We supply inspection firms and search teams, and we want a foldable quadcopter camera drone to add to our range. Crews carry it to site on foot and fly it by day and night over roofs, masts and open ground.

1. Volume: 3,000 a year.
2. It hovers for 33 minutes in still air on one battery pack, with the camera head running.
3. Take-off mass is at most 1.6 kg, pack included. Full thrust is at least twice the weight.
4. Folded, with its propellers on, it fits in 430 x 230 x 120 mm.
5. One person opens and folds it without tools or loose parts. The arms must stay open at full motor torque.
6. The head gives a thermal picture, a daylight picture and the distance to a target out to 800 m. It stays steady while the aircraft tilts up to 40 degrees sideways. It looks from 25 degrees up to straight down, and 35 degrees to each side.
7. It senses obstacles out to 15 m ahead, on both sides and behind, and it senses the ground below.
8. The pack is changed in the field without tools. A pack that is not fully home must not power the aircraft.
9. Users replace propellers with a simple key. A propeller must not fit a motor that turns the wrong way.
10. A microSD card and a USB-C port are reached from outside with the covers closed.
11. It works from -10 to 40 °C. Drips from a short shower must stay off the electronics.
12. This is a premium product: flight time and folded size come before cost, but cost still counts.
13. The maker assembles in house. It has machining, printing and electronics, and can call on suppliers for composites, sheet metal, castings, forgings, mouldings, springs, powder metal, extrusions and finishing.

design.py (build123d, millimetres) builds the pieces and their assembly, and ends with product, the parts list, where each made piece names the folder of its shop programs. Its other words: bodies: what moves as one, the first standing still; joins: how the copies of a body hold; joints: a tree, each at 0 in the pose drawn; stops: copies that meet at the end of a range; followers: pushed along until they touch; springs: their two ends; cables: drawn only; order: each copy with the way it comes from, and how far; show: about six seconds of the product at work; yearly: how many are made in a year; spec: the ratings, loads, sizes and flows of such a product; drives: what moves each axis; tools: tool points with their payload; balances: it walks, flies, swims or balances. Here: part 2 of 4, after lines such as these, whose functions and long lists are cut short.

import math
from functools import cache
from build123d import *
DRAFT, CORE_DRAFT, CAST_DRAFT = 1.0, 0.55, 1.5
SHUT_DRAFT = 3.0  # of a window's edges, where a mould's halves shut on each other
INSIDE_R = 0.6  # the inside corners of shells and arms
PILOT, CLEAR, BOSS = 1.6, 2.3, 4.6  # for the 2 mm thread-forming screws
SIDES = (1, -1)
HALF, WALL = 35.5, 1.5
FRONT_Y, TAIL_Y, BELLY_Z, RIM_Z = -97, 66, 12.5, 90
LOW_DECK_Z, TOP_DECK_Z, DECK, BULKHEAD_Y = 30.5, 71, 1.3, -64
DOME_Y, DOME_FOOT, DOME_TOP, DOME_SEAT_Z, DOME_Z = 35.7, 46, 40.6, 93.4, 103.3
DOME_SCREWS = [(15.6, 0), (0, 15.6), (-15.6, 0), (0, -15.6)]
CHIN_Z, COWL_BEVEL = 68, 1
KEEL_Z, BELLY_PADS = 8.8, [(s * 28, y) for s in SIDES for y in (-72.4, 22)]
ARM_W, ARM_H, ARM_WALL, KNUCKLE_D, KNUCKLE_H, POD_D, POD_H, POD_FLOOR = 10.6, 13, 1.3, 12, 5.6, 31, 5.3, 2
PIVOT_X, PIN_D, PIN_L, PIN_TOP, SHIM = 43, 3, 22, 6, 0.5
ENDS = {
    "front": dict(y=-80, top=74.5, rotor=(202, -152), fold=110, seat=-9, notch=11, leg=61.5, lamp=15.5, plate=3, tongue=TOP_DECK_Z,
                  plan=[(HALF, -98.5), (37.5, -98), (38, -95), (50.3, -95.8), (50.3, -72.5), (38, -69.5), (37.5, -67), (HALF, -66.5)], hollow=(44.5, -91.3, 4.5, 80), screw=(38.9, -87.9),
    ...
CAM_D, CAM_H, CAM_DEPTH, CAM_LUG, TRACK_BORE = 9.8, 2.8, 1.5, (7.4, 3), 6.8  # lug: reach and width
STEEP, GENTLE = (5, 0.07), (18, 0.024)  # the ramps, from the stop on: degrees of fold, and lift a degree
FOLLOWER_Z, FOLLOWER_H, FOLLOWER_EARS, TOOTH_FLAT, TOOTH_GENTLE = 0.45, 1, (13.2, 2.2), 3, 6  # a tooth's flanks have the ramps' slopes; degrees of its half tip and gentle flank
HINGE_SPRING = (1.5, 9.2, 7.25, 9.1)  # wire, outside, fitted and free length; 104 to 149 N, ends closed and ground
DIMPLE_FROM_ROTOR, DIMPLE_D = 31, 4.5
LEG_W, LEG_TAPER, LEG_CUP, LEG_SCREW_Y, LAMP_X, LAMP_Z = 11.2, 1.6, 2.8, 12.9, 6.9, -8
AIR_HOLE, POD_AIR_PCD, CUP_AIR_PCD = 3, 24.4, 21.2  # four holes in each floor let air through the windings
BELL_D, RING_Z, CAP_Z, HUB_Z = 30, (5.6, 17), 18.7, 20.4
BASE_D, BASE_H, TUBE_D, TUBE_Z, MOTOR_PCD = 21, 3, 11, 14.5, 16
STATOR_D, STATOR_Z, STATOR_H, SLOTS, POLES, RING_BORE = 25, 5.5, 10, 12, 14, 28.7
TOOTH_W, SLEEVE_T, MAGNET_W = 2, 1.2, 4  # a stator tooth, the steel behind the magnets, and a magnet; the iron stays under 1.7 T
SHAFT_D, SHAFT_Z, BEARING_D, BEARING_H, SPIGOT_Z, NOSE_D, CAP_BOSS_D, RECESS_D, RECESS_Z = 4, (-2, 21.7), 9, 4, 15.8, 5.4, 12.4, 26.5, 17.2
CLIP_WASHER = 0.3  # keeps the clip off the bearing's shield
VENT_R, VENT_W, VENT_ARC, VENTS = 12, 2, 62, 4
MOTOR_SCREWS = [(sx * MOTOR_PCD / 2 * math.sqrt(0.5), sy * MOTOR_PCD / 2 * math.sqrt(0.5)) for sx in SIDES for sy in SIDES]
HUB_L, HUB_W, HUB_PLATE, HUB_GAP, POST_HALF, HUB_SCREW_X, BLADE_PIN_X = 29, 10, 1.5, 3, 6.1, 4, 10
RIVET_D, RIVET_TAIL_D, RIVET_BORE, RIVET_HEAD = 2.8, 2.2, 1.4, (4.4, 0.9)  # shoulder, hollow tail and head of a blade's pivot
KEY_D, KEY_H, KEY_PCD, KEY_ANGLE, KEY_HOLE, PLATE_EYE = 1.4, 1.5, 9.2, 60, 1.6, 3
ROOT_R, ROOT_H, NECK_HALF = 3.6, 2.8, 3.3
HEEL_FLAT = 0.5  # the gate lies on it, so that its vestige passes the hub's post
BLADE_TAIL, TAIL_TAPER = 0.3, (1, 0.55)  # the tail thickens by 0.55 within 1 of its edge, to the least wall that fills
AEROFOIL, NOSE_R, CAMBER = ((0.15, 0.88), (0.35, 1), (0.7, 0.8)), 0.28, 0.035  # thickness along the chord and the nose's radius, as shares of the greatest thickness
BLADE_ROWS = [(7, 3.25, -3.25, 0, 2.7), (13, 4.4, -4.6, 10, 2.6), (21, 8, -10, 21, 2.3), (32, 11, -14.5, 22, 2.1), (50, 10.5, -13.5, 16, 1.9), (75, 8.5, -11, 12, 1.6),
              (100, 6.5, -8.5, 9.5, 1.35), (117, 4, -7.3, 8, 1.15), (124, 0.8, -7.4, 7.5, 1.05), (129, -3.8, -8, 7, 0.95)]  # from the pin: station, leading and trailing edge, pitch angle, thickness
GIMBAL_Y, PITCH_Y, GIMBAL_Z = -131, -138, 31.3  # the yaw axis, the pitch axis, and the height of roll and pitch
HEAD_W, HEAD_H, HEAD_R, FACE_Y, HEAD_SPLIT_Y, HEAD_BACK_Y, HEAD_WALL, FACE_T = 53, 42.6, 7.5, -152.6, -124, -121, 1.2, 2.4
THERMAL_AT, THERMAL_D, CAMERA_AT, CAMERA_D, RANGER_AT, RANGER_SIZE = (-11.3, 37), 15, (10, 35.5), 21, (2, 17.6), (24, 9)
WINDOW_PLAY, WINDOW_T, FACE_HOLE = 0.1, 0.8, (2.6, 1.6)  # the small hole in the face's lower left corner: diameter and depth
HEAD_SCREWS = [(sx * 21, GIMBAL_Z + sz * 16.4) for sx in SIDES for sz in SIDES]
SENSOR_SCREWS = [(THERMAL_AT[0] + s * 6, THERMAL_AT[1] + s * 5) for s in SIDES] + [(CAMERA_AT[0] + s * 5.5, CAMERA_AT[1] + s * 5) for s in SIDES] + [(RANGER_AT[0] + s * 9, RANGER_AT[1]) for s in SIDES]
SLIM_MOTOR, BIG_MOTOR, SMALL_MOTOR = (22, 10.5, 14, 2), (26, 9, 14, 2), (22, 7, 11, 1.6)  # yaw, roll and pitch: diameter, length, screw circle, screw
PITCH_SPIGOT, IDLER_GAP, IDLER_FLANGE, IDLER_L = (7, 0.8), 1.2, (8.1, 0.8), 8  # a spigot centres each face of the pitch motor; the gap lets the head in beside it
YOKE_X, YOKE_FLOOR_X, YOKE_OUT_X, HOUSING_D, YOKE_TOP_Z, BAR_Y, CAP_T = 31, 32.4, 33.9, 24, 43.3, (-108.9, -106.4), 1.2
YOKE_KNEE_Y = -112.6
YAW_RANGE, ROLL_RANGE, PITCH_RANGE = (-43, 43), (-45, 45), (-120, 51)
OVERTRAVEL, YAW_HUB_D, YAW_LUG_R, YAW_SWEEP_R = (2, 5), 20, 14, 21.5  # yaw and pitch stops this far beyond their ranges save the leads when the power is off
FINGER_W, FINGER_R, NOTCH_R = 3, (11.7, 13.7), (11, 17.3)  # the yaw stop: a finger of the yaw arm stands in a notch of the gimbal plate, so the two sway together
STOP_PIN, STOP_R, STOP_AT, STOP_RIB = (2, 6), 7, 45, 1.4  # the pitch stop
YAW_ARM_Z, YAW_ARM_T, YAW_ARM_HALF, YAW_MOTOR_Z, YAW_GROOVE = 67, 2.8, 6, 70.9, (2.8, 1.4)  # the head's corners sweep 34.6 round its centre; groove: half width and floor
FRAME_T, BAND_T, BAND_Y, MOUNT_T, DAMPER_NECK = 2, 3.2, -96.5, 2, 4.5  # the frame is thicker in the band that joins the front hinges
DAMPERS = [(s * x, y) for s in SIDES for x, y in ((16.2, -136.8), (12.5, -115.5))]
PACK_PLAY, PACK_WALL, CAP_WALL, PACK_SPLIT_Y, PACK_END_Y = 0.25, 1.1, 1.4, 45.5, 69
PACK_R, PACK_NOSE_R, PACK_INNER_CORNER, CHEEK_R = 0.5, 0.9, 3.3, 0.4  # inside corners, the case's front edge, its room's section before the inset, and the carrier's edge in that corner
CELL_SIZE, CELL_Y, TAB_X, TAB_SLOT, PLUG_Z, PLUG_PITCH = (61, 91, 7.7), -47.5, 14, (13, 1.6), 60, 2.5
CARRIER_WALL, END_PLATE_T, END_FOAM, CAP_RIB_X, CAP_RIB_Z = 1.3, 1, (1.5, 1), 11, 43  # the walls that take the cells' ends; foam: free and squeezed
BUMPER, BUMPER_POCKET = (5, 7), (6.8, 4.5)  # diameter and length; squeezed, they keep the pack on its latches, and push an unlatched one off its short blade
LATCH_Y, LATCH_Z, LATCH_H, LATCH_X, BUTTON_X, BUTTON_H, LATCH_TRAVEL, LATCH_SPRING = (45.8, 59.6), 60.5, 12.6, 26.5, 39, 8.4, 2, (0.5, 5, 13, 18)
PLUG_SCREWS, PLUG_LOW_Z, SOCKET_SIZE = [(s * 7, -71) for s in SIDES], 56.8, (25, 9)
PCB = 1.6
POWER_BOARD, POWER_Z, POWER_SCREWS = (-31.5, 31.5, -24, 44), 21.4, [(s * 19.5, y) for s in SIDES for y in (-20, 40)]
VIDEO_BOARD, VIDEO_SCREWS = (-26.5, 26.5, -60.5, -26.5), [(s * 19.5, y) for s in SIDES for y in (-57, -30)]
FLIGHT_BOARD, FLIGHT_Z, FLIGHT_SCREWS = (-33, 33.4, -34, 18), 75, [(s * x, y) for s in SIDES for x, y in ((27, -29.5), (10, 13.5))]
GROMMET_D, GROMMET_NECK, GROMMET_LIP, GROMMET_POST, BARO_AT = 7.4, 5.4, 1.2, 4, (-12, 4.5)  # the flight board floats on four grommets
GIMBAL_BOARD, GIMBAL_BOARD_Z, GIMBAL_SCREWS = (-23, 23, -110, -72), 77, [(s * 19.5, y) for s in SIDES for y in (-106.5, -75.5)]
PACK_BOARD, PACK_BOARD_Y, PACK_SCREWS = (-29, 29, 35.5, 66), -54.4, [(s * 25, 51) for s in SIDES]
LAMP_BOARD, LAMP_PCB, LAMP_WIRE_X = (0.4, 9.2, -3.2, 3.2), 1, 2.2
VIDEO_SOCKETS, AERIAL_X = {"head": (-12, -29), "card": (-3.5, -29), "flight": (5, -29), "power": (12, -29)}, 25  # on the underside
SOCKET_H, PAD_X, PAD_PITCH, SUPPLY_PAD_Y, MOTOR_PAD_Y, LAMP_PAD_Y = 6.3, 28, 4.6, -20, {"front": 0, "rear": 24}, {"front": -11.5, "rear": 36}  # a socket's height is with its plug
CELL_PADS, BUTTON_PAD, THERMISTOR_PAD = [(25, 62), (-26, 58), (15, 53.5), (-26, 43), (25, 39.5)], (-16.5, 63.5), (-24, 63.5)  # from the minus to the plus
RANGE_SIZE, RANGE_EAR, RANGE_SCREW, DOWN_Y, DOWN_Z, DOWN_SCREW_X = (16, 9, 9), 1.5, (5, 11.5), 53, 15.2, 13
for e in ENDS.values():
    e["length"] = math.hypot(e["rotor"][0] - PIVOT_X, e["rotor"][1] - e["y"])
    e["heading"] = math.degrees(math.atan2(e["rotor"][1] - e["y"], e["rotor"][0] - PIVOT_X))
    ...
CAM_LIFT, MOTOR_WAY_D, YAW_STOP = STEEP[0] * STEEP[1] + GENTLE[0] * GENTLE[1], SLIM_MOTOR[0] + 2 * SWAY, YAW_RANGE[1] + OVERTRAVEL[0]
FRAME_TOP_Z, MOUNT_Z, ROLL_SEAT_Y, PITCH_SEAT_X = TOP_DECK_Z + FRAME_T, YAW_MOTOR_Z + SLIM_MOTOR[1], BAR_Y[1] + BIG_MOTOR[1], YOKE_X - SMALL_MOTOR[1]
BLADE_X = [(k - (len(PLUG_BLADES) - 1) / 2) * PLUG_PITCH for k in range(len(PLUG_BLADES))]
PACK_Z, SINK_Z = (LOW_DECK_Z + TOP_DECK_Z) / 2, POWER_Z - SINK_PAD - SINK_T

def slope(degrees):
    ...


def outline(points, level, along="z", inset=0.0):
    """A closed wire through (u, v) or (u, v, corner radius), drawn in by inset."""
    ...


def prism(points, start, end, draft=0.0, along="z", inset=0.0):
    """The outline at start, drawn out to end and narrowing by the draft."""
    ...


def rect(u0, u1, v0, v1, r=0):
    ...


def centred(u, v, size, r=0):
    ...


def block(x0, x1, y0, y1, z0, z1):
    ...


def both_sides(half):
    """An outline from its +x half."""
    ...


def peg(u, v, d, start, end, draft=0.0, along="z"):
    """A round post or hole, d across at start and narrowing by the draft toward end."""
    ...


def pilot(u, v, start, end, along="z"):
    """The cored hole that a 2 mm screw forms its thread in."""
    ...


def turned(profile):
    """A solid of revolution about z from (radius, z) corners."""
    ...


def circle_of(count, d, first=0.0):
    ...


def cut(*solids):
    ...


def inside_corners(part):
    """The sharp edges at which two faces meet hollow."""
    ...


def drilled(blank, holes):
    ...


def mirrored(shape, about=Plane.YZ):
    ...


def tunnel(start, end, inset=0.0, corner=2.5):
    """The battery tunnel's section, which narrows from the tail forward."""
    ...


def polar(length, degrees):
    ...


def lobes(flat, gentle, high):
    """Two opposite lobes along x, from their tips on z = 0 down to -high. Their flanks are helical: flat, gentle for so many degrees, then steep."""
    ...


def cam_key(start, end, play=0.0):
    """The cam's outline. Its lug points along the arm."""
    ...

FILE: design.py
def hinge_cam(end):
    """The well inside its track holds the grease."""
    with BuildPart() as cam:
        add(lobes(ENDS[end]["crest"], GENTLE[0] - TOOTH_GENTLE, CAM_DEPTH))
        add(peg(0, 0, CAM_D, -CAM_H, 0), mode=Mode.INTERSECT)
        add(cam_key(-CAM_H, -CAM_DEPTH))
        add(prism(rect(TRACK_BORE / 2, CAM_LUG[0], -CAM_LUG[1] / 2, CAM_LUG[1] / 2, 0.5), -CAM_H, -0.4))
        cut(peg(0, 0, TRACK_BORE, -CAM_DEPTH, 0), peg(0, 0, PIN_D + 0.2, -CAM_H, 0))
    return cam.part


def make_front_hinge_cam():
    return hinge_cam("front")


def make_rear_hinge_cam():
    return hinge_cam("rear")


def make_hinge_follower():
    tooth = FOLLOWER_Z + CAM_LIFT
    with BuildPart() as follower:
        add([lobe.rotate(Axis.X, 180).translate((0, 0, -tooth)) for lobe in lobes(TOOTH_FLAT, TOOTH_GENTLE, tooth)])
        add(peg(0, 0, CAM_D - 0.2, -tooth, 0), mode=Mode.INTERSECT)
        cut(peg(0, 0, TRACK_BORE + 0.4, -tooth, 0))  # nearer the pin the ramp would be steep enough to lock
        add([peg(0, 0, CAM_D - 0.2, 0, FOLLOWER_H), prism(centred(0, 0, FOLLOWER_EARS[::-1], 0.3), 0, FOLLOWER_H)])
        cut(peg(0, 0, PIN_D + 0.2, -tooth, FOLLOWER_H))
    return follower.part


def coil(wire, outer, fitted, _free):
    with BuildPart() as spring:
        add(peg(0, 0, outer, 0, fitted))
        cut(peg(0, 0, outer - 2 * wire, 0, fitted))
    return spring.part


def make_hinge_spring():
    return coil(*HINGE_SPRING)


# Arms, about the hinge pin with x toward the rotor: an open channel from knuckle to pod, closed from below by a welded strip

CHANNEL_HALF, LEDGE, ROOT_WALL, STRIP_T, EAR_T, POST_D = ARM_W / 2 - ARM_WALL, 0.4, 3.8, 1.3, 2.8, 5.5
ARM_BORE = dict(along=(0, 0, 1), d=2.85, ream=PIN_D + 0.03)


def pod_pocket(tip, d, rim, floor):
    """A round pocket above or below the motor's seat."""
    with BuildPart() as pocket:
        add(peg(tip, 0, d, rim, floor, DRAFT))
        fillet(pocket.edges().filter_by(GeomType.CIRCLE).sort_by(SortBy.RADIUS)[0], INSIDE_R)
    return pocket.part


@cache
def arm_room(end):
    e = ENDS[end]
    tip, seat, low = e["length"], e["seat"], -ARM_H
    with BuildPart() as room:
        add(prism(rect(KNUCKLE_D / 2 - 0.5, tip - POD_D / 2 - ARM_WALL, LEDGE - CHANNEL_HALF, CHANNEL_HALF - LEDGE), low, -ARM_WALL, DRAFT))
        cut(prism([(0, 0), (0, -ROOT_WALL), (e["notch"] + 4, -ROOT_WALL), (e["notch"] + 34, 0)], -ARM_W, ARM_W, along="y"))  # a thick roof over the notch
        fillet([edge for edge in room.edges() if edge.bounding_box().min.Z > -KNUCKLE_H and abs(edge.center().Y) > 1], INSIDE_R)
        add(prism(rect(0, tip - POD_D / 2 - ARM_WALL, -CHANNEL_HALF, CHANNEL_HALF), low, low + STRIP_T, DRAFT))  # the strip and its ear are welded on these two ledges
        add(prism(rect(0, e["ear"] + 0.2, -ARM_W, ARM_W), low, low + EAR_T, SHUT_DRAFT))
        add(prism(rect(-KNUCKLE_D, KNUCKLE_D, LEDGE - CHANNEL_HALF, CHANNEL_HALF - LEDGE), low, -KNUCKLE_H, DRAFT))
        add(prism(rect(-KNUCKLE_D, 3.3, -KNUCKLE_D, KNUCKLE_D), -KNUCKLE_H, low, -SHUT_DRAFT))
        add(prism(rect(-2, e["notch"], 0, e["turn"] * KNUCKLE_D), -KNUCKLE_H, low, -SHUT_DRAFT))  # lets the wires out as the arm folds
        add(prism(rect(tip - 24, tip - BASE_D / 2 - 0.3, -3.4, 3.4), low, seat + 4.1, SHUT_DRAFT))
        add(pod_pocket(tip, POD_D - 3, low, seat - POD_FLOOR))
        cut(*(peg(tip, s * LEG_SCREW_Y, 4.4, low - 1, seat, -DRAFT) for s in SIDES))
        cut(*(prism(rect(x - 0.5, x + 0.5, -6, 6), -3.4, 0, -2) for x in range(55, int(tip) - 30, 25)))  # ribs
    return room.part


@cache
def pod_room(end):
    e = ENDS[end]
    tip, seat = e["length"], e["seat"]
    with BuildPart() as room:
        add([pod_pocket(tip, POD_D - 2.6, seat + POD_H, seat), peg(tip, 0, BELL_D + 1.2, seat + POD_H, 1, -DRAFT)])
        cut(*(peg(tip, s * LEG_SCREW_Y, 4.2, seat + 2.5, seat - 1, -DRAFT) for s in SIDES))
    return room.part


def arm_dimple(end):
    e = ENDS[end]
    return [peg(e["length"] - DIMPLE_FROM_ROTOR, -ARM_H / 2, DIMPLE_D, e["turn"] * (ARM_W / 2 + 0.5), e["turn"] * (ARM_W / 2 - 0.6), 5, "y")] if end == "rear" else []


@cache
def arm_moulding(end):
    e = ENDS[end]
    tip, seat, low = e["length"], e["seat"], -ARM_H
    with BuildPart() as arm:
        add(prism(rect(0, tip - 8, -ARM_W / 2, ARM_W / 2), low, 0, DRAFT))
        fillet(arm.edges().filter_by(Axis.X).group_by(Axis.Z)[-1], 0.9)
        add(peg(0, 0, KNUCKLE_D, -KNUCKLE_H, 0, DRAFT))
        add(peg(tip, 0, POD_D, low, seat + POD_H, DRAFT))
        blend = [(tip - 21, 0), (tip - 21, ARM_W / 2 - 0.15), (tip - 15.1, ARM_W / 2 - 0.15, 5), (tip - 11.4, 10.2), (tip - 10, 0)]
        add([prism([(p[0], s * p[1], *p[2:]) for p in blend], low, seat + POD_H, DRAFT) for s in SIDES])
        cut(arm_room(end))
        cut(pod_room(end), cam_key(-CAM_H, 1, 0.1), *arm_dimple(end))
        cut(peg(tip, 0, 8, seat - POD_FLOOR - 1, seat + 1), *(peg(tip + x, y, 2.8, seat - POD_FLOOR - 1, seat + 1) for x, y in MOTOR_SCREWS))
        cut(*(pilot(tip, s * LEG_SCREW_Y, low - 1, seat + 3) for s in SIDES), *(peg(tip + x, y, AIR_HOLE, seat - POD_FLOOR - 1, seat + 1) for x, y in circle_of(4, POD_AIR_PCD, 45)))
    return arm.part


ARM_HOLES = [dict(at=(0, 0, -KNUCKLE_H), depth=KNUCKLE_H - 1, **ARM_BORE)]
STRIP_HOLES = [dict(at=(0, 0, -ARM_H), depth=ARM_H - KNUCKLE_H + 1.5, **ARM_BORE)]


def make_front_left_arm():
    return drilled(arm_moulding("front"), ARM_HOLES)


def make_rear_left_arm():
    return drilled(arm_moulding("rear"), ARM_HOLES)


def make_front_right_arm():
    return mirrored(make_front_left_arm(), Plane.XZ)


def make_rear_right_arm():
    return mirrored(make_rear_left_arm(), Plane.XZ)


def strip_moulding(end):
    """The strip's thick ear, as wide as the arm, is the hinge's lower eye. Its post carries the spring's force from the knuckle to the washer."""
    half, ear, tip = ARM_W / 2 - 0.1, ENDS[end]["ear"], ENDS[end]["length"] - POD_D / 2 - ARM_WALL - 0.2
    with BuildPart() as strip:
        add(prism(rect(0, tip, -CHANNEL_HALF, CHANNEL_HALF), -ARM_H, STRIP_T - ARM_H, DRAFT))
        add(prism([(-half, -half, half - 0.1), (ear, -half), (ear, half), (-half, half, half - 0.1)], -ARM_H, EAR_T - ARM_H, DRAFT))
        add(peg(0, 0, POST_D, EAR_T - ARM_H, -KNUCKLE_H, DRAFT))
        cut(peg(0, 0, 2.5, -KNUCKLE_H, -ARM_H, CORE_DRAFT))
    return strip.part


def make_front_arm_strip():
    return drilled(strip_moulding("front"), STRIP_HOLES)


def make_rear_arm_strip():
    return drilled(strip_moulding("rear"), STRIP_HOLES)


# Legs, below the pod with x outward: a cup, a hollow shank and a lamp block

@cache
def leg_room(end):
    e = ENDS[end]
    with BuildPart() as room:
        add(turned([(0, 0), (POD_D / 2 - 1.6, 0), (POD_D / 2 - 2.6, 1.8 - LEG_CUP), (0, 1.8 - LEG_CUP)]))
        cut(*(peg(0, s * LEG_SCREW_Y, 4.6, 0, -LEG_CUP) for s in SIDES))
        add(prism(centred(0, 0, (LEG_W, LEG_W), 3.2), 0, 1.5 - e["leg"], LEG_TAPER, inset=1.2))
        add(prism(rect(0, LAMP_BOARD[1] + 0.4, -3.5, 3.5, 0.6), 0, LAMP_Z, DRAFT))
        add(prism(rect(0, LAMP_X + 1.9, -2.6, 2.6, 0.6), LAMP_Z, 1.2 - e["lamp"], DRAFT))
    return room.part


def leg(end):
    e = ENDS[end]
    with BuildPart() as piece:
        add(prism(centred(0, 0, (LEG_W, LEG_W), 3.2), 0, -e["leg"], LEG_TAPER))
        fillet(piece.edges().group_by(Axis.Z)[0], 1.2)
        add(turned([(0, 0), (POD_D / 2 - 0.3, 0), (POD_D / 2 - 2, -LEG_CUP), (0, -LEG_CUP)]))
        add(Solid.make_loft([outline(rect(0, 12, -4.8, 4.8, 1.5), -1), outline(rect(0, 9.9, -3.9, 3.9, 1.5), -e["lamp"])], ruled=True))
        add([peg(0, s * LEG_SCREW_Y, 4.5, 0, -LEG_CUP) for s in SIDES])
        cut(leg_room(end))
        cut(peg(LAMP_X, 0, 2.4, -e["lamp"] - 1, 2 - e["lamp"]), *(peg(0, s * LEG_SCREW_Y, CLEAR, 1, -LEG_CUP - 1) for s in SIDES))
        cut(*(peg(x, y, AIR_HOLE, 0, -LEG_CUP - 1) for x, y in circle_of(4, CUP_AIR_PCD, 45)))
    return piece.part


def make_front_leg():
    return leg("front")


def make_rear_stub():
    return leg("rear")


def make_lamp_lens():
    with BuildPart() as lens:
        add(turned([(0, -1.6), (0.9, -1.6), (1.17, -1.3), (1.17, 0), (1.7, 0), (1.7, 1), (0, 1)]))
    return lens.part


# Rotor motor

LEAD_IN, GLUE_GAP, COLLAR_D, BASE_BORE = 0.3, 0.04, 12.4, 7.5
BASE_OUTSIDE = [((TUBE_D - GLUE_GAP) / 2 - LEAD_IN, TUBE_Z), ((TUBE_D - GLUE_GAP) / 2, TUBE_Z - LEAD_IN), ((TUBE_D - GLUE_GAP) / 2, STATOR_Z), (COLLAR_D / 2, STATOR_Z), (COLLAR_D / 2, BASE_H), (BASE_D / 2, BASE_H), (BASE_D / 2, 0)]
SEAT_D = BEARING_D - 0.01  # M7, for bearing 684
BEARING_SEAT = [(SEAT_D / 2 + LEAD_IN, 0), (SEAT_D / 2, LEAD_IN), (SEAT_D / 2, BEARING_H), (BASE_BORE / 2, BEARING_H)]
BASE_PROFILE = [*BASE_OUTSIDE, *BEARING_SEAT, *((r, TUBE_Z - z) for r, z in reversed(BEARING_SEAT))]
BASE_HOLES = [dict(at=(x, y, 0), along=(0, 0, 1), d=2.05, depth=BASE_H + 1.5, tap=2.5, tap_depth=BASE_H + 1) for x, y in MOTOR_SCREWS]
CAP_BORE, CAP_BEVEL, HUB_SEAT_D, SPIGOT_D = SHAFT_D - 0.03, 0.7, 13.2, RING_BORE - GLUE_GAP
CAP_PROFILE = [(CAP_BORE / 2, TUBE_Z), (NOSE_D / 2, TUBE_Z), (NOSE_D / 2, SPIGOT_Z), (CAP_BOSS_D / 2, SPIGOT_Z), (CAP_BOSS_D / 2, RECESS_Z), (RECESS_D / 2, RECESS_Z), (RECESS_D / 2, SPIGOT_Z),
               (SPIGOT_D / 2 - LEAD_IN, SPIGOT_Z), (SPIGOT_D / 2, SPIGOT_Z + LEAD_IN), (SPIGOT_D / 2, RING_Z[1]), (BELL_D / 2, RING_Z[1]), (BELL_D / 2, CAP_Z - CAP_BEVEL), (BELL_D / 2 - CAP_BEVEL, CAP_Z),
               (HUB_SEAT_D / 2, CAP_Z), (HUB_SEAT_D / 2, HUB_Z), (CAP_BORE / 2, HUB_Z)]
GROOVE_D, GROOVE_W = 3.2, 0.65  # for an E-clip DIN 6799 3.2


def make_motor_base():
    return drilled(turned(BASE_PROFILE), BASE_HOLES)


def keys(clockwise):
    return circle_of(2, KEY_PCD, -KEY_ANGLE if clockwise else KEY_ANGLE)


def make_bell_cap(clockwise=False):
    with BuildPart() as cap:
        add(turned(CAP_PROFILE))
        for k in range(VENTS):
            with BuildSketch(Plane.XY.offset(RECESS_Z)):
                with BuildLine(mode=Mode.PRIVATE):
                    path = CenterArc((0, 0), VENT_R, 360 / VENTS * (k + 0.5) - VENT_ARC / 2, VENT_ARC)
                SlotArc(path, VENT_W)
            extrude(amount=CAP_Z, mode=Mode.SUBTRACT)
        cut(*(peg(s * HUB_SCREW_X, 0, 2, SPIGOT_Z, HUB_Z) for s in SIDES), *(peg(x, y, KEY_HOLE, SPIGOT_Z, HUB_Z) for x, y in keys(clockwise)))
    return cap.part


def make_clockwise_bell_cap():
    return make_bell_cap(clockwise=True)


def make_motor_shaft():
    """Ground to h5: it slides through the bearings, so the bell comes off with the clip."""
    r, (low, high), top = SHAFT_D / 2, SHAFT_Z, -CLIP_WASHER
    with BuildPart() as shaft:
        add(turned([(0, low), (r - LEAD_IN, low), (r, low + LEAD_IN), (r, top - GROOVE_W), (GROOVE_D / 2, top - GROOVE_W), (GROOVE_D / 2, top), (r, top), (r, high - LEAD_IN), (r - LEAD_IN, high), (0, high)]))
    return shaft.part


def wound_teeth(count, bore, d, low, high, overhang, width=1.2):
    """A laminated stator: a hub, teeth with shoes, and a coil on each tooth."""
    hub, pitch, half = bore / 2 + 1.5, math.pi * d / count, width / 2
    with BuildPart() as stator:
        add(peg(0, 0, 2 * hub, low, high))
        wide, narrow = (d / 2 - 1.3) * math.sin(math.pi / count) - 0.35, (hub + 0.3) * math.sin(math.pi / count) - 0.3
        tooth = [prism([(hub - 0.5, -half), (d / 2 - 1.3, -half), (d / 2 - 1.3, -0.4 * pitch), (d / 2 - 0.3, -0.4 * pitch), (d / 2, 0), (d / 2 - 0.3, 0.4 * pitch), (d / 2 - 1.3, 0.4 * pitch), (d / 2 - 1.3, half), (hub - 0.5, half)], low, high),
                 prism([(hub + 0.3, -narrow), (d / 2 - 1.3, -wide), (d / 2 - 1.3, wide), (hub + 0.3, narrow)], low - overhang, high + overhang)]
        add([s.rotate(Axis.Z, 360 * k / count) for s in tooth for k in range(count)])
        cut(peg(0, 0, bore, low, high))
    return stator.part


def make_motor_stator():
    return wound_teeth(SLOTS, TUBE_D, STATOR_D, STATOR_Z, STATOR_Z + STATOR_H, 1.2, TOOTH_W)


def make_magnet_ring():
    """Above the magnets the sleeve is counterbored for the cap's spigot."""
    bore, top = BELL_D - 2 * SLEEVE_T, SPIGOT_Z - 0.2
    with BuildPart() as ring:
        add(peg(0, 0, BELL_D, *RING_Z))
        cut(peg(0, 0, bore, *RING_Z), peg(0, 0, RING_BORE, top, RING_Z[1]))
        magnet = block(STATOR_D / 2 + 0.25, bore / 2, -MAGNET_W / 2, MAGNET_W / 2, RING_Z[0] + 0.1, top)
        add([magnet.rotate(Axis.Z, 360 * k / POLES) for k in range(POLES)])
    return ring.part


# Propeller

def hub_outline(start, end):
    return prism(centred(0, 0, (HUB_L, HUB_W), HUB_W / 2 - 0.1), start, end)


def hub_holes(rivet):
    return [peg(s * x, 0, d, -1, 10) for s in SIDES for x, d in ((HUB_SCREW_X, 2.2), (BLADE_PIN_X, rivet + 0.1))]


def make_hub(clockwise=False):
    with BuildPart() as hub:
        add(hub_outline(0, HUB_PLATE))
        add(prism(rect(-POST_HALF, POST_HALF, -HUB_W / 2, HUB_W / 2), HUB_PLATE, HUB_PLATE + HUB_GAP, DRAFT))
        cut(peg(0, 0, SHAFT_D + 0.1, 0, 2.9), *hub_holes(RIVET_D))
        add([peg(x, y, KEY_D, 0, -KEY_H, 3) for x, y in keys(clockwise)])
    return hub.part


def make_clockwise_hub():
    return make_hub(clockwise=True)


def make_hub_plate():
    with BuildPart() as plate:
        add(hub_outline(0, HUB_PLATE))
        chamfer(plate.edges().group_by(Axis.Z)[-1], 0.4)
        cut(*hub_holes(RIVET_TAIL_D), peg(0, 0, PLATE_EYE, -1, 10))
    return plate.part


RIVET_SHOULDER_Z, RIVET_TOP_Z = HUB_PLATE + HUB_GAP, 2 * HUB_PLATE + HUB_GAP
RIVET_SHANK = [(0, -RIVET_HEAD[1]), (RIVET_HEAD[0] / 2 - 0.3, -RIVET_HEAD[1]), (RIVET_HEAD[0] / 2, 0.3 - RIVET_HEAD[1]), (RIVET_HEAD[0] / 2, 0), (RIVET_D / 2, 0), (RIVET_D / 2, RIVET_SHOULDER_Z), (RIVET_TAIL_D / 2, RIVET_SHOULDER_Z)]
RIVET_FLOOR = [(RIVET_BORE / 2, RIVET_TOP_Z - 0.4), (0, RIVET_TOP_Z - 0.6)]


def make_blade_rivet():
    """Its tail is rolled over the hub plate, which the shoulder keeps off the blade."""
    roll = [(RIVET_TAIL_D / 2, 0), (1.9, 0), (1.75, 0.5), (1.3, 0.7), (0.85, 0.5), (RIVET_BORE / 2, 0)]
    with BuildPart() as rivet:
        add(turned([*RIVET_SHANK, *((r, RIVET_TOP_Z + z) for r, z in roll), *RIVET_FLOOR]))
    return rivet.part


NECK_EDGES = [(1.2, 2.1), (0.9, 1.1), (0.65, 0.4)]  # nose and tail where the neck runs into the blade
BLADE_EDGES = NECK_EDGES + [(NOSE_R * row[4], BLADE_TAIL) for row in BLADE_ROWS[len(NECK_EDGES):]]


def on_camber(row, share):
    """The point of a section's camber line at this share of the chord from the leading edge."""
    x, lead, trail, pitch, _ = row
    y = lead - share * (lead - trail)
    return Vector(x, y, y * slope(pitch) + 4 * CAMBER * (lead - trail) * share * (1 - share) * (pitch > 0))


def blade_section(row, nose, tail):
    """A cambered aerofoil with a round nose of this radius and a tail of this thickness."""
    chord, thick, shoulder = row[1] - row[2], row[4], (tail + TAIL_TAPER[1]) * math.hypot(1, slope(row[3]) + 4 * CAMBER)
    first, last = nose / chord, 1 - TAIL_TAPER[0] / chord
    halves = [(first, nose), *((first + (last - first) * share, max(part * thick, shoulder) / 2) for share, part in AEROFOIL), (last, shoulder / 2), (1, tail / 2)]
    upper, lower = ([on_camber(row, share) + Vector(0, 0, s * half) for share, half in halves] for s in SIDES)
    knots, end = [0, *(share for share, _ in AEROFOIL), 1], [*upper[-2:], *lower[:-3:-1]]
    return Wire([Edge.make_spline(upper[:-1], parameters=knots), *(Edge.make_line(a, b) for a, b in zip(end, end[1:])), Edge.make_spline(lower[-2::-1], parameters=[1 - k for k in knots[::-1]]),
                 Edge.make_three_point_arc(lower[0], on_camber(row, 0), upper[0])])


@cache
def make_anticlockwise_blade():
    sections = [blade_section(row, *edge) for row, edge in zip(BLADE_ROWS, BLADE_EDGES)]
    with BuildPart() as blade:
        add([peg(0, 0, 2 * ROOT_R, -ROOT_H / 2, ROOT_H / 2), block(0, BLADE_ROWS[0][0], -NECK_HALF, NECK_HALF, -ROOT_H / 2, ROOT_H / 2)])
        add(Solid.make_loft(sections))
        cut(peg(0, 0, RIVET_D + 0.2, -ROOT_H, ROOT_H), block(-ROOT_R - 1, HEEL_FLAT - ROOT_R, -ROOT_R, ROOT_R, -ROOT_H, ROOT_H))
    return blade.part


def make_clockwise_blade():
    return mirrored(make_anticlockwise_blade(), Plane.XZ)


# Gimbal

def on_roll_face(first):
    return [(u, GIMBAL_Z + v) for u, v in circle_of(3, BIG_MOTOR[2], first)]


def on_pitch_face():
    return [(PITCH_Y + u, GIMBAL_Z + v) for u, v in circle_of(3, SMALL_MOTOR[2], 180)]


def on_yaw_stop(reach):
    """A point in line with the finger's flank, this far out, when the yaw arm is at its stop."""
    flank = polar(reach, YAW_STOP - 90) + polar(FINGER_W / 2, YAW_STOP)
    return flank.X, GIMBAL_Y + flank.Y


YAW_SCREWS = [(u, GIMBAL_Y + v) for u, v in circle_of(3, SLIM_MOTOR[2], -90)]
ROLL_SCREWS, PITCH_SCREWS, CABLE_BORE = on_roll_face(-90), on_pitch_face(), 5
MOUNT_PLAN = [(0, GIMBAL_Y - NOTCH_R[0] / math.cos(math.radians(YAW_STOP)), NOTCH_R[0]),
              *both_sides([(*on_yaw_stop(NOTCH_R[0]), 0.5), (*on_yaw_stop(NOTCH_R[1]), 1), (20.6, -139.6, 4), (16.5, -111.3, 4)])]
ROLL_SCREW_SUNK = 0.5
BUSH_L = {"Plate": 2, "Roll": 2.5}  # nylon bushes line the holes that the leads pass
MOUNT_HOLES = [(0, GIMBAL_Y, CABLE_BORE + 0.1), *((x, y, 2.2) for x, y in YAW_SCREWS), *((x, y, DAMPER_NECK) for x, y in DAMPERS)]


def make_gimbal_plate():
    with BuildPart() as plate:
        add(prism(MOUNT_PLAN, 0, MOUNT_T))
        cut(*(peg(x, y, d, 0, MOUNT_T) for x, y, d in MOUNT_HOLES))
    return plate.part


YAW_BACK_Y = ROLL_SEAT_Y + YAW_ARM_T
YAW_ARM_HOLES = [*(dict(at=(x, y, YAW_ARM_Z), along=(0, 0, 1), d=2.2, depth=5, countersink=4.6) for x, y in YAW_SCREWS),
                 dict(at=(0, YAW_BACK_Y, GIMBAL_Z), along=(0, -1, 0), d=CABLE_BORE, depth=3.5, countersink=CABLE_BORE + 0.6),
                 *(dict(at=(x, YAW_BACK_Y, z), along=(0, -1, 0), d=2.2, depth=3.5, countersink=4.6) for x, z in ROLL_SCREWS)]
GROOVE_FLOOR = [(GIMBAL_Y - 2.4, YAW_ARM_Z + YAW_GROOVE[1]), (-123.7, YAW_ARM_Z + YAW_GROOVE[1], 4), (-109.1, 62.7, 5), (YAW_BACK_Y + 0.5, 43.6)]


def yaw_groove():
    """The leads are laid in it: from the yaw motor's shaft down the arm's back, out of the head's reach."""
    return prism([*GROOVE_FLOOR, (YAW_BACK_Y + 1.5, 80), (GIMBAL_Y - 2.8, 80)], -YAW_GROOVE[0], YAW_GROOVE[0], along="x")


@cache
def yaw_arm_casting():
    back, lug, top = YAW_BACK_Y, GIMBAL_Y + YAW_LUG_R, CHIN_Z + 1
    side_view = [(GIMBAL_Y, YAW_ARM_Z), (-124, YAW_ARM_Z, 3), (-110, 61.5, 4), (ROLL_SEAT_Y, 45.5), (ROLL_SEAT_Y, 40), (back, 40), (back, 46.4, 3), (-108.2, 63.8, 6), (lug + 0.4, 67.1), (lug, top), (GIMBAL_Y, top)]
    envelope = [(-150, YAW_ARM_Z), (-124, YAW_ARM_Z), (-124, 5), (back, 5), (back, 80), (-150, 80)]
    (inner, outer), foot, tip = (GIMBAL_Y - r for r in FINGER_R), YAW_MOTOR_Z - 0.5, MOUNT_Z + MOUNT_T
    finger = [(GIMBAL_Y, YAW_ARM_Z), (outer, YAW_ARM_Z, 1), (outer, tip), (inner, tip), (inner, foot, 0.8), (GIMBAL_Y, foot)]
    with BuildPart() as arm:
        add([peg(0, GIMBAL_Y, YAW_HUB_D, YAW_ARM_Z, YAW_MOTOR_Z), peg(0, GIMBAL_Z, BIG_MOTOR[0], ROLL_SEAT_Y, back, along="y")])
        add([prism(side_view, 0, s * YAW_ARM_HALF, DRAFT, "x") for s in SIDES])
        add(prism(envelope, 0, 20, DRAFT, "x").fuse(prism(envelope, 0, -20, DRAFT, "x")), mode=Mode.INTERSECT)
        add([prism(finger, 0, s * FINGER_W / 2, DRAFT, "x") for s in SIDES])
        cut(yaw_groove())
    return arm.part


def make_yaw_arm():
    return drilled(yaw_arm_casting(), YAW_ARM_HOLES)


STOP_PIN_AT = PITCH_Y + polar(STOP_R, STOP_AT).X, GIMBAL_Z + polar(STOP_R, STOP_AT).Y

YOKE_HOLES = [dict(at=(0, BAR_Y[0], GIMBAL_Z), along=(0, 1, 0), d=CABLE_BORE, depth=3.5, countersink=CABLE_BORE + 0.6),
              *(dict(at=(x, BAR_Y[0], z), along=(0, 1, 0), d=2.2, depth=3.5, countersink=4.5 + 2 * ROLL_SCREW_SUNK) for x, z in ROLL_SCREWS),
              *(dict(at=(YOKE_FLOOR_X, y, z), along=(-1, 0, 0), d=1.8, depth=2) for y, z in PITCH_SCREWS),
              dict(at=(IDLER_FLANGE[1] - YOKE_OUT_X, PITCH_Y, GIMBAL_Z), along=(1, 0, 0), d=6.8, depth=3.2, ream=PITCH_SPIGOT[0], countersink=7.3),  # seat of the flanged idler bearing F683
              dict(at=(YOKE_X, PITCH_Y, GIMBAL_Z), along=(1, 0, 0), d=6.8, depth=2.5, ream=PITCH_SPIGOT[0]),  # the motor's seat, reamed through the idler's in the same pass
              dict(at=(-YOKE_OUT_X, *STOP_PIN_AT), along=(1, 0, 0), d=1.9, depth=4, ream=STOP_PIN[0] - 0.02, countersink=STOP_PIN[0] + 0.4)]


@cache
def yoke_pocket(side):
    with BuildPart() as pocket:
        add(peg(PITCH_Y, GIMBAL_Z, HOUSING_D - 3, side * YOKE_OUT_X, side * YOKE_FLOOR_X, 3, "x"))
        add(prism(rect(PITCH_Y, YOKE_KNEE_Y - 1.5, GIMBAL_Z + 2.5, GIMBAL_Z + 8.5, 1), side * YOKE_OUT_X, side * YOKE_FLOOR_X, 3, "x"))
        if side > 0:
            add(prism(rect(YOKE_KNEE_Y - 8.5, YOKE_KNEE_Y - 2, GIMBAL_Z + 3.5, GIMBAL_Z + 7.5, 1), YOKE_FLOOR_X, YOKE_X - 0.2, 3, "x"))
        else:
            cut(*(peg(*at, d, sunk - YOKE_OUT_X, -YOKE_FLOOR_X, -3, "x") for at, d, sunk in (((PITCH_Y, GIMBAL_Z), 10, IDLER_FLANGE[1]), (STOP_PIN_AT, 4.8, 0))))
    return pocket.part


@cache
def yoke_casting():
    inner = YOKE_X + 0.1
    half = [(inner, PITCH_Y), (YOKE_OUT_X, PITCH_Y), (YOKE_OUT_X, YOKE_KNEE_Y), (YOKE_X - 2, BAR_Y[1] - 0.1)]
    plan = [*half, *((-x, y) for x, y in reversed(half)), (-inner, YOKE_KNEE_Y - 1), (3.3 - YOKE_X, BAR_Y[0]), (YOKE_X - 3.3, BAR_Y[0]), (inner, YOKE_KNEE_Y - 1)]
    lean = (HOUSING_D / 2) * slope(DRAFT)
    with BuildPart() as yoke:
        add(prism(plan, GIMBAL_Z, YOKE_TOP_Z - 0.1, DRAFT))
        add([prism(rect(s * (YOKE_FLOOR_X + 0.5), s * YOKE_OUT_X, PITCH_Y, YOKE_KNEE_Y), GIMBAL_Z, YOKE_TOP_Z - 0.1) for s in SIDES])
        add([peg(PITCH_Y, GIMBAL_Z, HOUSING_D, s * YOKE_X, s * YOKE_OUT_X, along="x") for s in SIDES])
        with BuildPart(mode=Mode.PRIVATE) as disc:
            add(peg(0, GIMBAL_Z, 22, *BAR_Y, along="y"))
            add(prism([(BAR_Y[0], GIMBAL_Z), (BAR_Y[0] + lean, GIMBAL_Z - HOUSING_D / 2), (-100, GIMBAL_Z - HOUSING_D / 2), (-100, YOKE_TOP_Z), (BAR_Y[0] + lean, YOKE_TOP_Z)], -15, 15, along="x"), mode=Mode.INTERSECT)
        add(disc.part)
        cut(yoke_pocket(1), yoke_pocket(-1))
    return yoke.part


def make_yoke():
    return drilled(yoke_casting(), YOKE_HOLES)


def make_left_pitch_cap():
    with BuildPart() as cap:
        add(peg(PITCH_Y, GIMBAL_Z, HOUSING_D, YOKE_OUT_X, YOKE_OUT_X + CAP_T, 8, "x"))
        add(prism(rect(PITCH_Y, YOKE_KNEE_Y, GIMBAL_Z, YOKE_TOP_Z - 0.1), YOKE_OUT_X, YOKE_OUT_X + CAP_T, 8, "x"))
        add([peg(PITCH_Y + u, GIMBAL_Z + v, 2, YOKE_OUT_X + 0.5, YOKE_OUT_X - 1, along="x") for u, v in circle_of(3, HOUSING_D - 5.4, 90)])  # pilots in the housing
        cut(peg(PITCH_Y, GIMBAL_Z, 5.6, YOKE_OUT_X, YOKE_OUT_X + 0.2, along="x"))  # clears the idler bearing's inner ring
    return cap.part


def make_right_pitch_cap():
    return mirrored(make_left_pitch_cap())


HEAD_PLAN = centred(0, GIMBAL_Z, (HEAD_W, HEAD_H), HEAD_R)
HEAD_SEAT_X = PITCH_SEAT_X - 1.05  # the inside of the motor's pocket, at the shell's rim
IDLER_END_X = YOKE_OUT_X - 0.2 - IDLER_L
HEAD_HOLES = [*(dict(at=(x, HEAD_SPLIT_Y, z), along=(0, -1, 0), d=1.25, depth=5.5, tap=1.6, tap_depth=4.5) for x, z in HEAD_SCREWS),
              dict(at=(PITCH_SEAT_X, PITCH_Y, GIMBAL_Z), along=(-1, 0, 0), d=6.8, depth=2.5, ream=PITCH_SPIGOT[0], countersink=7.4),
              *(dict(at=(PITCH_SEAT_X, y, z), along=(-1, 0, 0), d=1.8, depth=2) for y, z in PITCH_SCREWS),
              *(dict(at=(-HEAD_W / 2 + 0.2, y, z), along=(1, 0, 0), d=3.4, depth=4) for y, z in PITCH_SCREWS),  # the driver reaches the motor's screws through these
              dict(at=(IDLER_GAP - YOKE_X, PITCH_Y, GIMBAL_Z), along=(1, 0, 0), d=2.9, depth=YOKE_X - IDLER_GAP - IDLER_END_X + 0.5, ream=PIN_D + 0.05, countersink=PIN_D + 0.4)]  # the pin is bonded here, lined up by its bearing


@cache
def head_room():
    floor = FACE_Y + FACE_T
    with BuildPart() as room:
        add(prism(HEAD_PLAN, HEAD_SPLIT_Y, floor, DRAFT, "y", HEAD_WALL))
        cut(prism(rect(-30, 2.3 - IDLER_END_X, GIMBAL_Z - 2.8, GIMBAL_Z + 2.8, 0.8), PITCH_Y + 2.8, floor, -DRAFT, "y"))  # a floor under the idler pin
        cut(prism(rect(HEAD_SEAT_X, 30, GIMBAL_Z - 15, GIMBAL_Z + 15), HEAD_SPLIT_Y, floor, -DRAFT, "y"))
        cut(*(prism(centred(x + math.copysign(3, x), z + math.copysign(3, z - GIMBAL_Z), (10, 10), 2), HEAD_SPLIT_Y, floor, -CORE_DRAFT, "y") for x, z in HEAD_SCREWS))
    return room.part


def head_windows(inset, start, end):
    return [peg(*THERMAL_AT, THERMAL_D - 2 * inset, start, end, along="y"), peg(*CAMERA_AT, CAMERA_D - 2 * inset, start, end, along="y"),
            prism(centred(*RANGER_AT, RANGER_SIZE, 1.2), start, end, along="y", inset=inset)]


def pitch_pocket():
    return peg(PITCH_Y, GIMBAL_Z, SMALL_MOTOR[0] + 0.6, PITCH_SEAT_X, HEAD_W / 2 + 1, -2, "x")


@cache
def head_casting():
    side = -HEAD_W / 2
    with BuildPart() as head:
        add(prism(HEAD_PLAN, HEAD_SPLIT_Y, FACE_Y, DRAFT, "y"))
        fillet(head.edges().group_by(Axis.Y)[0], 1.8)
        add(peg(PITCH_Y, GIMBAL_Z, SMALL_MOTOR[0], side + 0.8, IDLER_GAP + 0.1 - YOKE_X, 2, "x"))
        cut(peg(PITCH_Y, GIMBAL_Z, SMALL_MOTOR[0] - 2.8, -YOKE_X, side + 0.2, 3, "x"))
        add(peg(PITCH_Y, GIMBAL_Z, 6, side + 0.8, IDLER_GAP - YOKE_X, 3, "x"))
        beside = OVERTRAVEL[1] + math.degrees(math.asin((STOP_PIN[0] + STOP_RIB) / 2 / STOP_R))
        rib = prism(rect(2, SMALL_MOTOR[0] / 2 - 0.8, -STOP_RIB / 2, STOP_RIB / 2), IDLER_GAP + 0.3 - YOKE_X, side + 0.6, -2, "x")  # the stop pin runs between two of these
        add([rib.rotate(Axis.X, STOP_AT + end - s * beside).translate((0, PITCH_Y, GIMBAL_Z)) for end, s in zip(PITCH_RANGE, SIDES)])
        cut(head_room(), pitch_pocket())
        cut(*head_windows(0, FACE_Y - 1, FACE_Y + 1.4))
        cut(*head_windows(1, FACE_Y, FACE_Y + FACE_T + 0.5))
        cut(*(peg(*at, d + 1, FACE_Y, FACE_Y + 0.6, 45, "y") for at, d in ((THERMAL_AT, THERMAL_D), (CAMERA_AT, CAMERA_D))), peg(*HEAD_SCREWS[1], FACE_HOLE[0], FACE_Y, FACE_Y + FACE_HOLE[1], 3, "y"))
    return head.part


def make_head_shell():
    return drilled(head_casting(), HEAD_HOLES)


LID_INSIDE_Y = HEAD_BACK_Y - 1.6
LID_HOLES = [*(dict(at=(x, HEAD_BACK_Y, z), along=(0, -1, 0), d=1.8, depth=3.5) for x, z in HEAD_SCREWS + SENSOR_SCREWS)]


@cache
def head_lid_casting():
    with BuildPart() as lid:
        add(prism(HEAD_PLAN, HEAD_SPLIT_Y, HEAD_BACK_Y, 2, "y"))
        fillet(lid.edges().group_by(Axis.Y)[-1], 1.8)
        cut(prism(HEAD_PLAN, HEAD_SPLIT_Y, LID_INSIDE_Y, 10, "y", HEAD_WALL + 0.2))
        add([peg(x, z, 4.2, HEAD_SPLIT_Y, LID_INSIDE_Y + 0.2, -3, "y") for x, z in HEAD_SCREWS])
        left, right, low, high = HEAD_SEAT_X - 0.05, HEAD_WALL + 0.05 - HEAD_W / 2, *(GIMBAL_Z - s * (HEAD_H / 2 - HEAD_WALL - 0.05) for s in SIDES)
        tongues = [rect(-12, 12, high - 1.3, high), rect(-17, -11, low, low + 1.3), *(rect(x, x - s * 1.3, GIMBAL_Z - 6, GIMBAL_Z + 6) for x, s in zip((left, right), SIDES))]  # they locate it in the shell
        add([prism(t, HEAD_SPLIT_Y, y, draft, "y") for t in tongues for y, draft in ((LID_INSIDE_Y + 0.2, -3), (HEAD_SPLIT_Y - 1.2, 6))])
    return lid.part


def make_head_lid():
    return drilled(head_lid_casting(), LID_HOLES)


# Battery

PACK_FRONT_Y = BULKHEAD_Y
PACK_HALF = HALF - WALL - PACK_PLAY - (TAIL_Y - PACK_SPLIT_Y) * slope(CORE_DRAFT)  # at the seam of case and cap
SPRING_SEAT_X = LATCH_X - LATCH_TRAVEL


@cache
def case_room():
    with BuildPart() as room:
        add(tunnel(PACK_SPLIT_Y, PACK_FRONT_Y + PACK_WALL, PACK_PLAY + PACK_WALL, PACK_INNER_CORNER))
        cut(*(peg(x, z, BUMPER_POCKET[0] + 2 * PACK_WALL - 0.2, PACK_FRONT_Y + BUMPER_POCKET[1] + PACK_WALL, PACK_FRONT_Y, -DRAFT, "y") for x, z in PACK_SCREWS))
    return room.part


def make_battery_case():
    with BuildPart() as case:
        add(tunnel(PACK_SPLIT_Y, PACK_FRONT_Y, PACK_PLAY))
        fillet(case.edges().group_by(Axis.Y)[0], PACK_NOSE_R)
        cut(case_room())
        fillet(inside_corners(case.part), PACK_R)
        cut(prism(centred(0, PLUG_Z, SOCKET_SIZE, 0.3), PACK_FRONT_Y - 1, PACK_FRONT_Y + 2, along="y", inset=-0.2))
        cut(*(peg(x, z, BUMPER_POCKET[0], PACK_FRONT_Y, PACK_FRONT_Y + BUMPER_POCKET[1], DRAFT, "y") for x, z in PACK_SCREWS))
    return case.part


def cell_tab(k, pole):
    """Cell 0 is the top one, at the pack's minus. Every other cell lies upside down, so that a plus is always over the next minus."""
    return -TAB_X * pole * (-1) ** k, CELL_Y, PACK_Z + (1.5 - k) * CELL_SIZE[2]


def make_cell_carrier():
    """The cells bear on its wall, and its cheeks on the front of the case. The tabs come through slots and are welded between its ribs; the board is screwed on over them."""
    floor, front, fit = CELL_Y - CARRIER_WALL, PACK_FRONT_Y + PACK_WALL, PACK_PLAY + PACK_WALL + 0.15
    edge = fit + 1.2 + (TAIL_Y - floor) * slope(CORE_DRAFT)
    half, low, high = HALF - WALL - edge, LOW_DECK_Z + DECK + edge, TOP_DECK_Z - DECK - edge
    ribs = [rect(-0.5, 0.5, low - 0.5, high + 0.5), rect(-PACK_SCREWS[0][0], 0, PACK_Z - 0.5, PACK_Z + 0.5), *(rect(0, half + 0.5, PACK_Z + s * CELL_SIZE[2] - 0.5, PACK_Z + s * CELL_SIZE[2] + 0.5) for s in SIDES)]
    with BuildPart() as carrier:
        add(tunnel(CELL_Y, front, fit, PACK_INNER_CORNER))
        fillet(carrier.edges().group_by(Axis.Y)[0], CHEEK_R)
        cut(prism(rect(-half, half, low, high, 0.7), floor, front, -CORE_DRAFT, "y"))
        add([*(prism(rib, floor, floor - 2.8, DRAFT, "y") for rib in ribs), *(peg(x, z, BOSS, PACK_BOARD_Y, floor, -DRAFT, "y") for x, z in PACK_SCREWS)])
        fillet(inside_corners(carrier.part), PACK_R)
        cut(prism(rect(0.8 - half, half - 0.8, 30, 70), PACK_BOARD_Y + 0.3, front, -DRAFT, "y"), *(pilot(x, z, PACK_BOARD_Y, floor - 0.2, along="y") for x, z in PACK_SCREWS))
        cut(*(prism(centred(x, z, TAB_SLOT, 0.6), CELL_Y, floor, -3, "y") for x, _, z in (cell_tab(k, s) for k in range(4) for s in SIDES)))
        cut(prism(rect(THERMISTOR_PAD[0] - 1.5, THERMISTOR_PAD[0] + 4, high - 0.6, 70), CELL_Y, front, -CORE_DRAFT, "y"))  # for the button's and the thermistor's leads
    return carrier.part


def end_plate_plan():
    w, _, t = CELL_SIZE
    return centred(0, PACK_Z, (w + 1, 4 * t + 0.4), 1.5)


def make_cell_end_plate():
    """It lies on the cap's ribs and takes the cells' rear ends over their whole face. It also guides the latches."""
    with BuildPart() as plate:
        add(prism(end_plate_plan(), 0, END_PLATE_T))
    return plate.part


def latch_slots(reach=0.5):
    return [prism(rect(s * (PACK_HALF - 2), s * (PACK_HALF + reach), LATCH_Z - LATCH_H / 2 - 0.25, LATCH_Z + LATCH_H / 2 + 0.25), PACK_SPLIT_Y - 3, LATCH_Y[1] + 0.2, CORE_DRAFT, "y") for s in SIDES]


@cache
def cap_moulding():
    floor, low, high = PACK_END_Y - CAP_WALL, LATCH_Z - LATCH_H / 2 - 0.15, LATCH_Z + LATCH_H / 2 + 0.15
    tongue_x, tongue_z = PACK_HALF - PACK_WALL - 1.2, (38, 50)
    with BuildPart() as cap:
        add(tunnel(PACK_SPLIT_Y, PACK_END_Y, PACK_PLAY))
        fillet(cap.edges().group_by(Axis.Y)[-1], 1.5)
        cut(tunnel(PACK_SPLIT_Y, floor, PACK_PLAY + PACK_WALL))
        for s in SIDES:
            guide = [(SPRING_SEAT_X - 1.2, low - 1.2), (28.2, low - 1.2), (28.2, low), (SPRING_SEAT_X, low), (SPRING_SEAT_X, high), (28.2, high), (28.2, high + 1.7), (SPRING_SEAT_X - 1.2, high + 1.7)]
            add(prism([(s * x, z) for x, z in guide], PACK_SPLIT_Y, floor + 0.3, -CORE_DRAFT, "y", 0.15))
            add(prism(rect(s * tongue_x, s * (PACK_HALF - 0.6), *tongue_z), PACK_SPLIT_Y, floor + 0.3, -CORE_DRAFT, "y"))
        ribs = [rect(0.6 - PACK_HALF, PACK_HALF - 0.6, CAP_RIB_Z - 0.45, CAP_RIB_Z + 0.45), *(rect(s * CAP_RIB_X - 0.45, s * CAP_RIB_X + 0.45, LOW_DECK_Z + DECK + 1.2, 63) for s in SIDES)]  # they back the cells' end plate
        add([prism(rib, PACK_SPLIT_Y, floor + 0.3, -CORE_DRAFT, "y") for rib in ribs])
        latch_stop = lambda edge: abs(abs(edge.center().X) - SPRING_SEAT_X) < 0.3 and edge.center().Y < floor - 1  # a pressed latch fills these corners
        fillet(inside_corners(cap.part).filter_by(latch_stop, reverse=True), PACK_R)
        add([prism(rect(s * tongue_x, s * (PACK_HALF - PACK_WALL - 0.1), *tongue_z), PACK_SPLIT_Y - 1.4, PACK_SPLIT_Y, along="y") for s in SIDES])  # tongues that locate it in the case
        cut(*latch_slots())
    return cap.part


CAP_HOLES = [dict(at=(0, PACK_END_Y, LATCH_Z), along=(0, -1, 0), d=8.2, depth=CAP_WALL + 0.5)]  # for the power button


def make_battery_cap():
    return drilled(cap_moulding(), CAP_HOLES)


@cache
def latch_room():
    y = sum(LATCH_Y) / 2
    return prism(centred(y, LATCH_Z, (LATCH_Y[1] - LATCH_Y[0], LATCH_H), 1.8), LATCH_X - 0.5, 32.6, DRAFT, "x", 1.5).fuse(
        prism(centred(y + 0.6, LATCH_Z, (6.8, 5.6), 2), 32, SPRING_SEAT_X + LATCH_SPRING[2], DRAFT, "x"))


def make_battery_latch():
    """A button whose collar catches in the flank's keyhole. The collar's front is a ramp, so the pack pushes home."""
    y, size, face = sum(LATCH_Y) / 2, (LATCH_Y[1] - LATCH_Y[0], LATCH_H), PACK_HALF - PACK_WALL - 0.16
    with BuildPart() as latch:
        add([prism(centred(y, LATCH_Z, size, 1.8), face - 1.6, LATCH_X, CORE_DRAFT, "x"), prism(centred(y, LATCH_Z, size, 1.8), face - 1.6, HALF - 0.2, CORE_DRAFT, "x")])
        cut(prism([(PACK_HALF - 0.2, LATCH_Y[0] - 0.1), (HALF, LATCH_Y[0] + 3), (HALF, LATCH_Y[0] - 0.1)], 40, 80))
        add(prism(centred(y + 0.6, LATCH_Z, (9.6, BUTTON_H), 3), HALF - 1.5, BUTTON_X, 2, "x"))
        fillet(latch.edges().group_by(Axis.X)[-1], 0.8)
        add(prism(rect(LATCH_Y[0] + 2, LATCH_Y[1] + 1.8, LATCH_Z - LATCH_H / 2 - 0.7, LATCH_Z + LATCH_H / 2 + 0.7, 0.8), face - 1.6, face, along="x"))
        cut(latch_room())
    return latch.part


def make_latch_spring():
    return coil(*LATCH_SPRING)


# Bare circuit boards

def board(size, screws, thickness=PCB, corner=2, wire_holes=(), screw_hole=2.2):
    with BuildPart() as piece:
        add(prism(rect(*size, corner), 0, thickness))
        for hole in [*(peg(x, y, screw_hole, 0, thickness) for x, y in screws), *wire_holes]:
            cut(hole)
    return piece.part


def make_power_board():
    return board(POWER_BOARD, POWER_SCREWS, wire_holes=[peg(s * PAD_X, SUPPLY_PAD_Y, 3, 0, PCB) for s in SIDES])


def make_flight_board():
    return board(FLIGHT_BOARD, FLIGHT_SCREWS, screw_hole=GROMMET_NECK)


def make_gimbal_board():
    return board(GIMBAL_BOARD, GIMBAL_SCREWS)


def make_battery_board():
    slots = [prism(centred(x, PLUG_Z, (1, 4.6), 0.45), 0, PCB) for x in BLADE_X]
    return board(PACK_BOARD, PACK_SCREWS, wire_holes=[*slots, *(peg(x, y, 3.75, 0, PCB) for x, y in CELL_PADS[::4])])


def make_lamp_board():
    return board(LAMP_BOARD, [], LAMP_PCB, 0.6)


# Bought units

def gimbal_stator(d, length, circle, screw, spigot=None):
    """The fixed half of a flat gimbal motor, its seat on z = 0: base, bearing tube with two bearings, wound teeth."""
    with BuildPart() as stator:
        add([peg(0, 0, d, 0, 2.2), peg(0, 0, 8, 0, length - 2.4)])
        add(wound_teeth(9, 7.9, d - 5, 2.9, length - 3, 0.4))
        if spigot:
            add(peg(0, 0, spigot[0] - 0.02, 0, -spigot[1]))
        cut(peg(0, 0, 5.1, -2, length), *(peg(x, y, screw, 0, 2.2) for x, y in circle_of(3, circle)))
    return stator.part


def gimbal_rotor(d, length, circle, screw, spigot=None):
    """The turning half: a bell with its magnet ring and a hollow shaft."""
    with BuildPart() as rotor:
        add(turned([(2, 0.2), (2.5, 0.2), (2.5, length - 2.2), (d / 2 - 2.2, length - 2.2), (d / 2 - 2.2, 2.5), (d / 2, 2.5), (d / 2, length - 0.4), (d / 2 - 0.4, length), (2, length)]))
        if spigot:
            add(sleeve(4, spigot[0] - 0.02, length, length + spigot[1]))
        cut(*(peg(x, y, screw, length - 2.2, length) for x, y in circle_of(3, circle)))
    return rotor.part


def sensor_body(at, size, depth, screws):
    with BuildPart() as module:
        add(prism(centred(*at, size, 1), LID_INSIDE_Y, LID_INSIDE_Y - depth, along="y"))
        cut(*(peg(x, z, 1.6, LID_INSIDE_Y, LID_INSIDE_Y - 4, along="y") for x, z in screws))
    return module.part


def make_thermal_core():
    with BuildPart() as core:
        add(sensor_body(THERMAL_AT, (17.3, 15), 16, SENSOR_SCREWS[:2]))
        add(peg(*THERMAL_AT, 13, LID_INSIDE_Y - 16, FACE_Y + FACE_T + 0.4, along="y"))
        cut(peg(*THERMAL_AT, 10.5, FACE_Y, FACE_Y + FACE_T + 1.6, along="y"))
    return core.part


def make_camera():
    with BuildPart() as camera:
        add(sensor_body(CAMERA_AT, (16, 16), 12, SENSOR_SCREWS[2:4]))
        add(peg(*CAMERA_AT, 16.6, LID_INSIDE_Y - 12, FACE_Y + 1.7, along="y"))
        for d, depth in ((14.5, 2.6), (10.5, 3.4), (6, 4.4)):  # the lens barrel's rings
            cut(peg(*CAMERA_AT, d, FACE_Y, FACE_Y + depth, along="y"))
    return camera.part


def make_rangefinder():
    with BuildPart() as ranger:
        add(sensor_body(RANGER_AT, (24, 10.5), LID_INSIDE_Y - FACE_Y - FACE_T - 0.4, SENSOR_SCREWS[4:]))
        cut(*(peg(RANGER_AT[0] + s * 5.5, RANGER_AT[1], 7, FACE_Y, FACE_Y + FACE_T + 1.8, along="y") for s in SIDES))
    return ranger.part


def make_window(k):
    return head_windows(WINDOW_PLAY, FACE_Y + 1.4 - WINDOW_T, FACE_Y + 1.4)[k]


def make_damper():
    low, high, neck = FRAME_TOP_Z, MOUNT_Z, DAMPER_NECK / 2
    with BuildPart() as damper:
        add(turned([(1, low - FRAME_T - 1.3), (2.4, low - FRAME_T - 1.3), (3.1, low - FRAME_T), (neck, low - FRAME_T), (neck, low), (3.3, low), (4, low + 1.6), (4, high - 1.6), (3.3, high), (neck, high),
                    (neck, high + MOUNT_T), (3.1, high + MOUNT_T), (2.4, high + MOUNT_T + 1.3), (1, high + MOUNT_T + 1.3), (1, high), (2.8, high - 1.6), (2.8, low + 1.6), (1, low)]))
    return damper.part


def make_range_module():
    """It looks along -y from y = 0 and stands on z = 0."""
    w, depth, h = RANGE_SIZE
    with BuildPart() as module:
        add([prism(centred(0, h / 2, (w, h), 0.8), 0, depth, along="y"), block(-w / 2, w / 2, depth, RANGE_SCREW[1] + 2.5, 0, RANGE_EAR)])
        cut(*(peg(s * 3.2, h / 2, 5, 0, 0.5, along="y") for s in SIDES), *(peg(s * RANGE_SCREW[0], RANGE_SCREW[1], 2.2, 0, RANGE_EAR) for s in SIDES))
    return module.part


def make_down_module():
    with BuildPart() as module:
        add(prism(centred(0, DOWN_Y, (31, 12), 2), DOWN_Z, DOWN_Z + 1.2))
        add([peg(s * 5, DOWN_Y, 7, KEEL_Z + 0.4, DOWN_Z) for s in SIDES] + [block(-5, 5, DOWN_Y - 5.5, DOWN_Y - 1.5, DOWN_Z + 1.2, DOWN_Z + 4)])
        cut(*(peg(s * DOWN_SCREW_X, DOWN_Y, 2.2, DOWN_Z, DOWN_Z + 2) for s in SIDES))
    return module.part


def make_receiver():
    z = DOME_SEAT_Z
    with BuildPart() as receiver:
        add([peg(0, 0, 40, z, z + 1), prism(centred(0, 0, (25, 25), 2), z + 1, z + 7), block(-8, 8, -3, 8, z - 2.5, z), block(-5, 5, -9, -4.5, z - 4, z)])
        cut(*(peg(x, y, 2.2, z, z + 1) for x, y in DOME_SCREWS))
    return receiver.part


def make_video_module():
    _, _, y0, y1 = VIDEO_BOARD
    with BuildPart() as module:
        add(board(VIDEO_BOARD, VIDEO_SCREWS))
        add([block(-15, 15, y0 + 7, y1 - 7, PCB, PCB + 3), *(prism(centred(*at, (6.4, 3)), 0, -4.3) for at in VIDEO_SOCKETS.values())])  # shield can and sockets
        add([peg(s * AERIAL_X, (y0 + y1) / 2, 2, 0, -1.3) for s in SIDES])  # antenna sockets
    return module.part
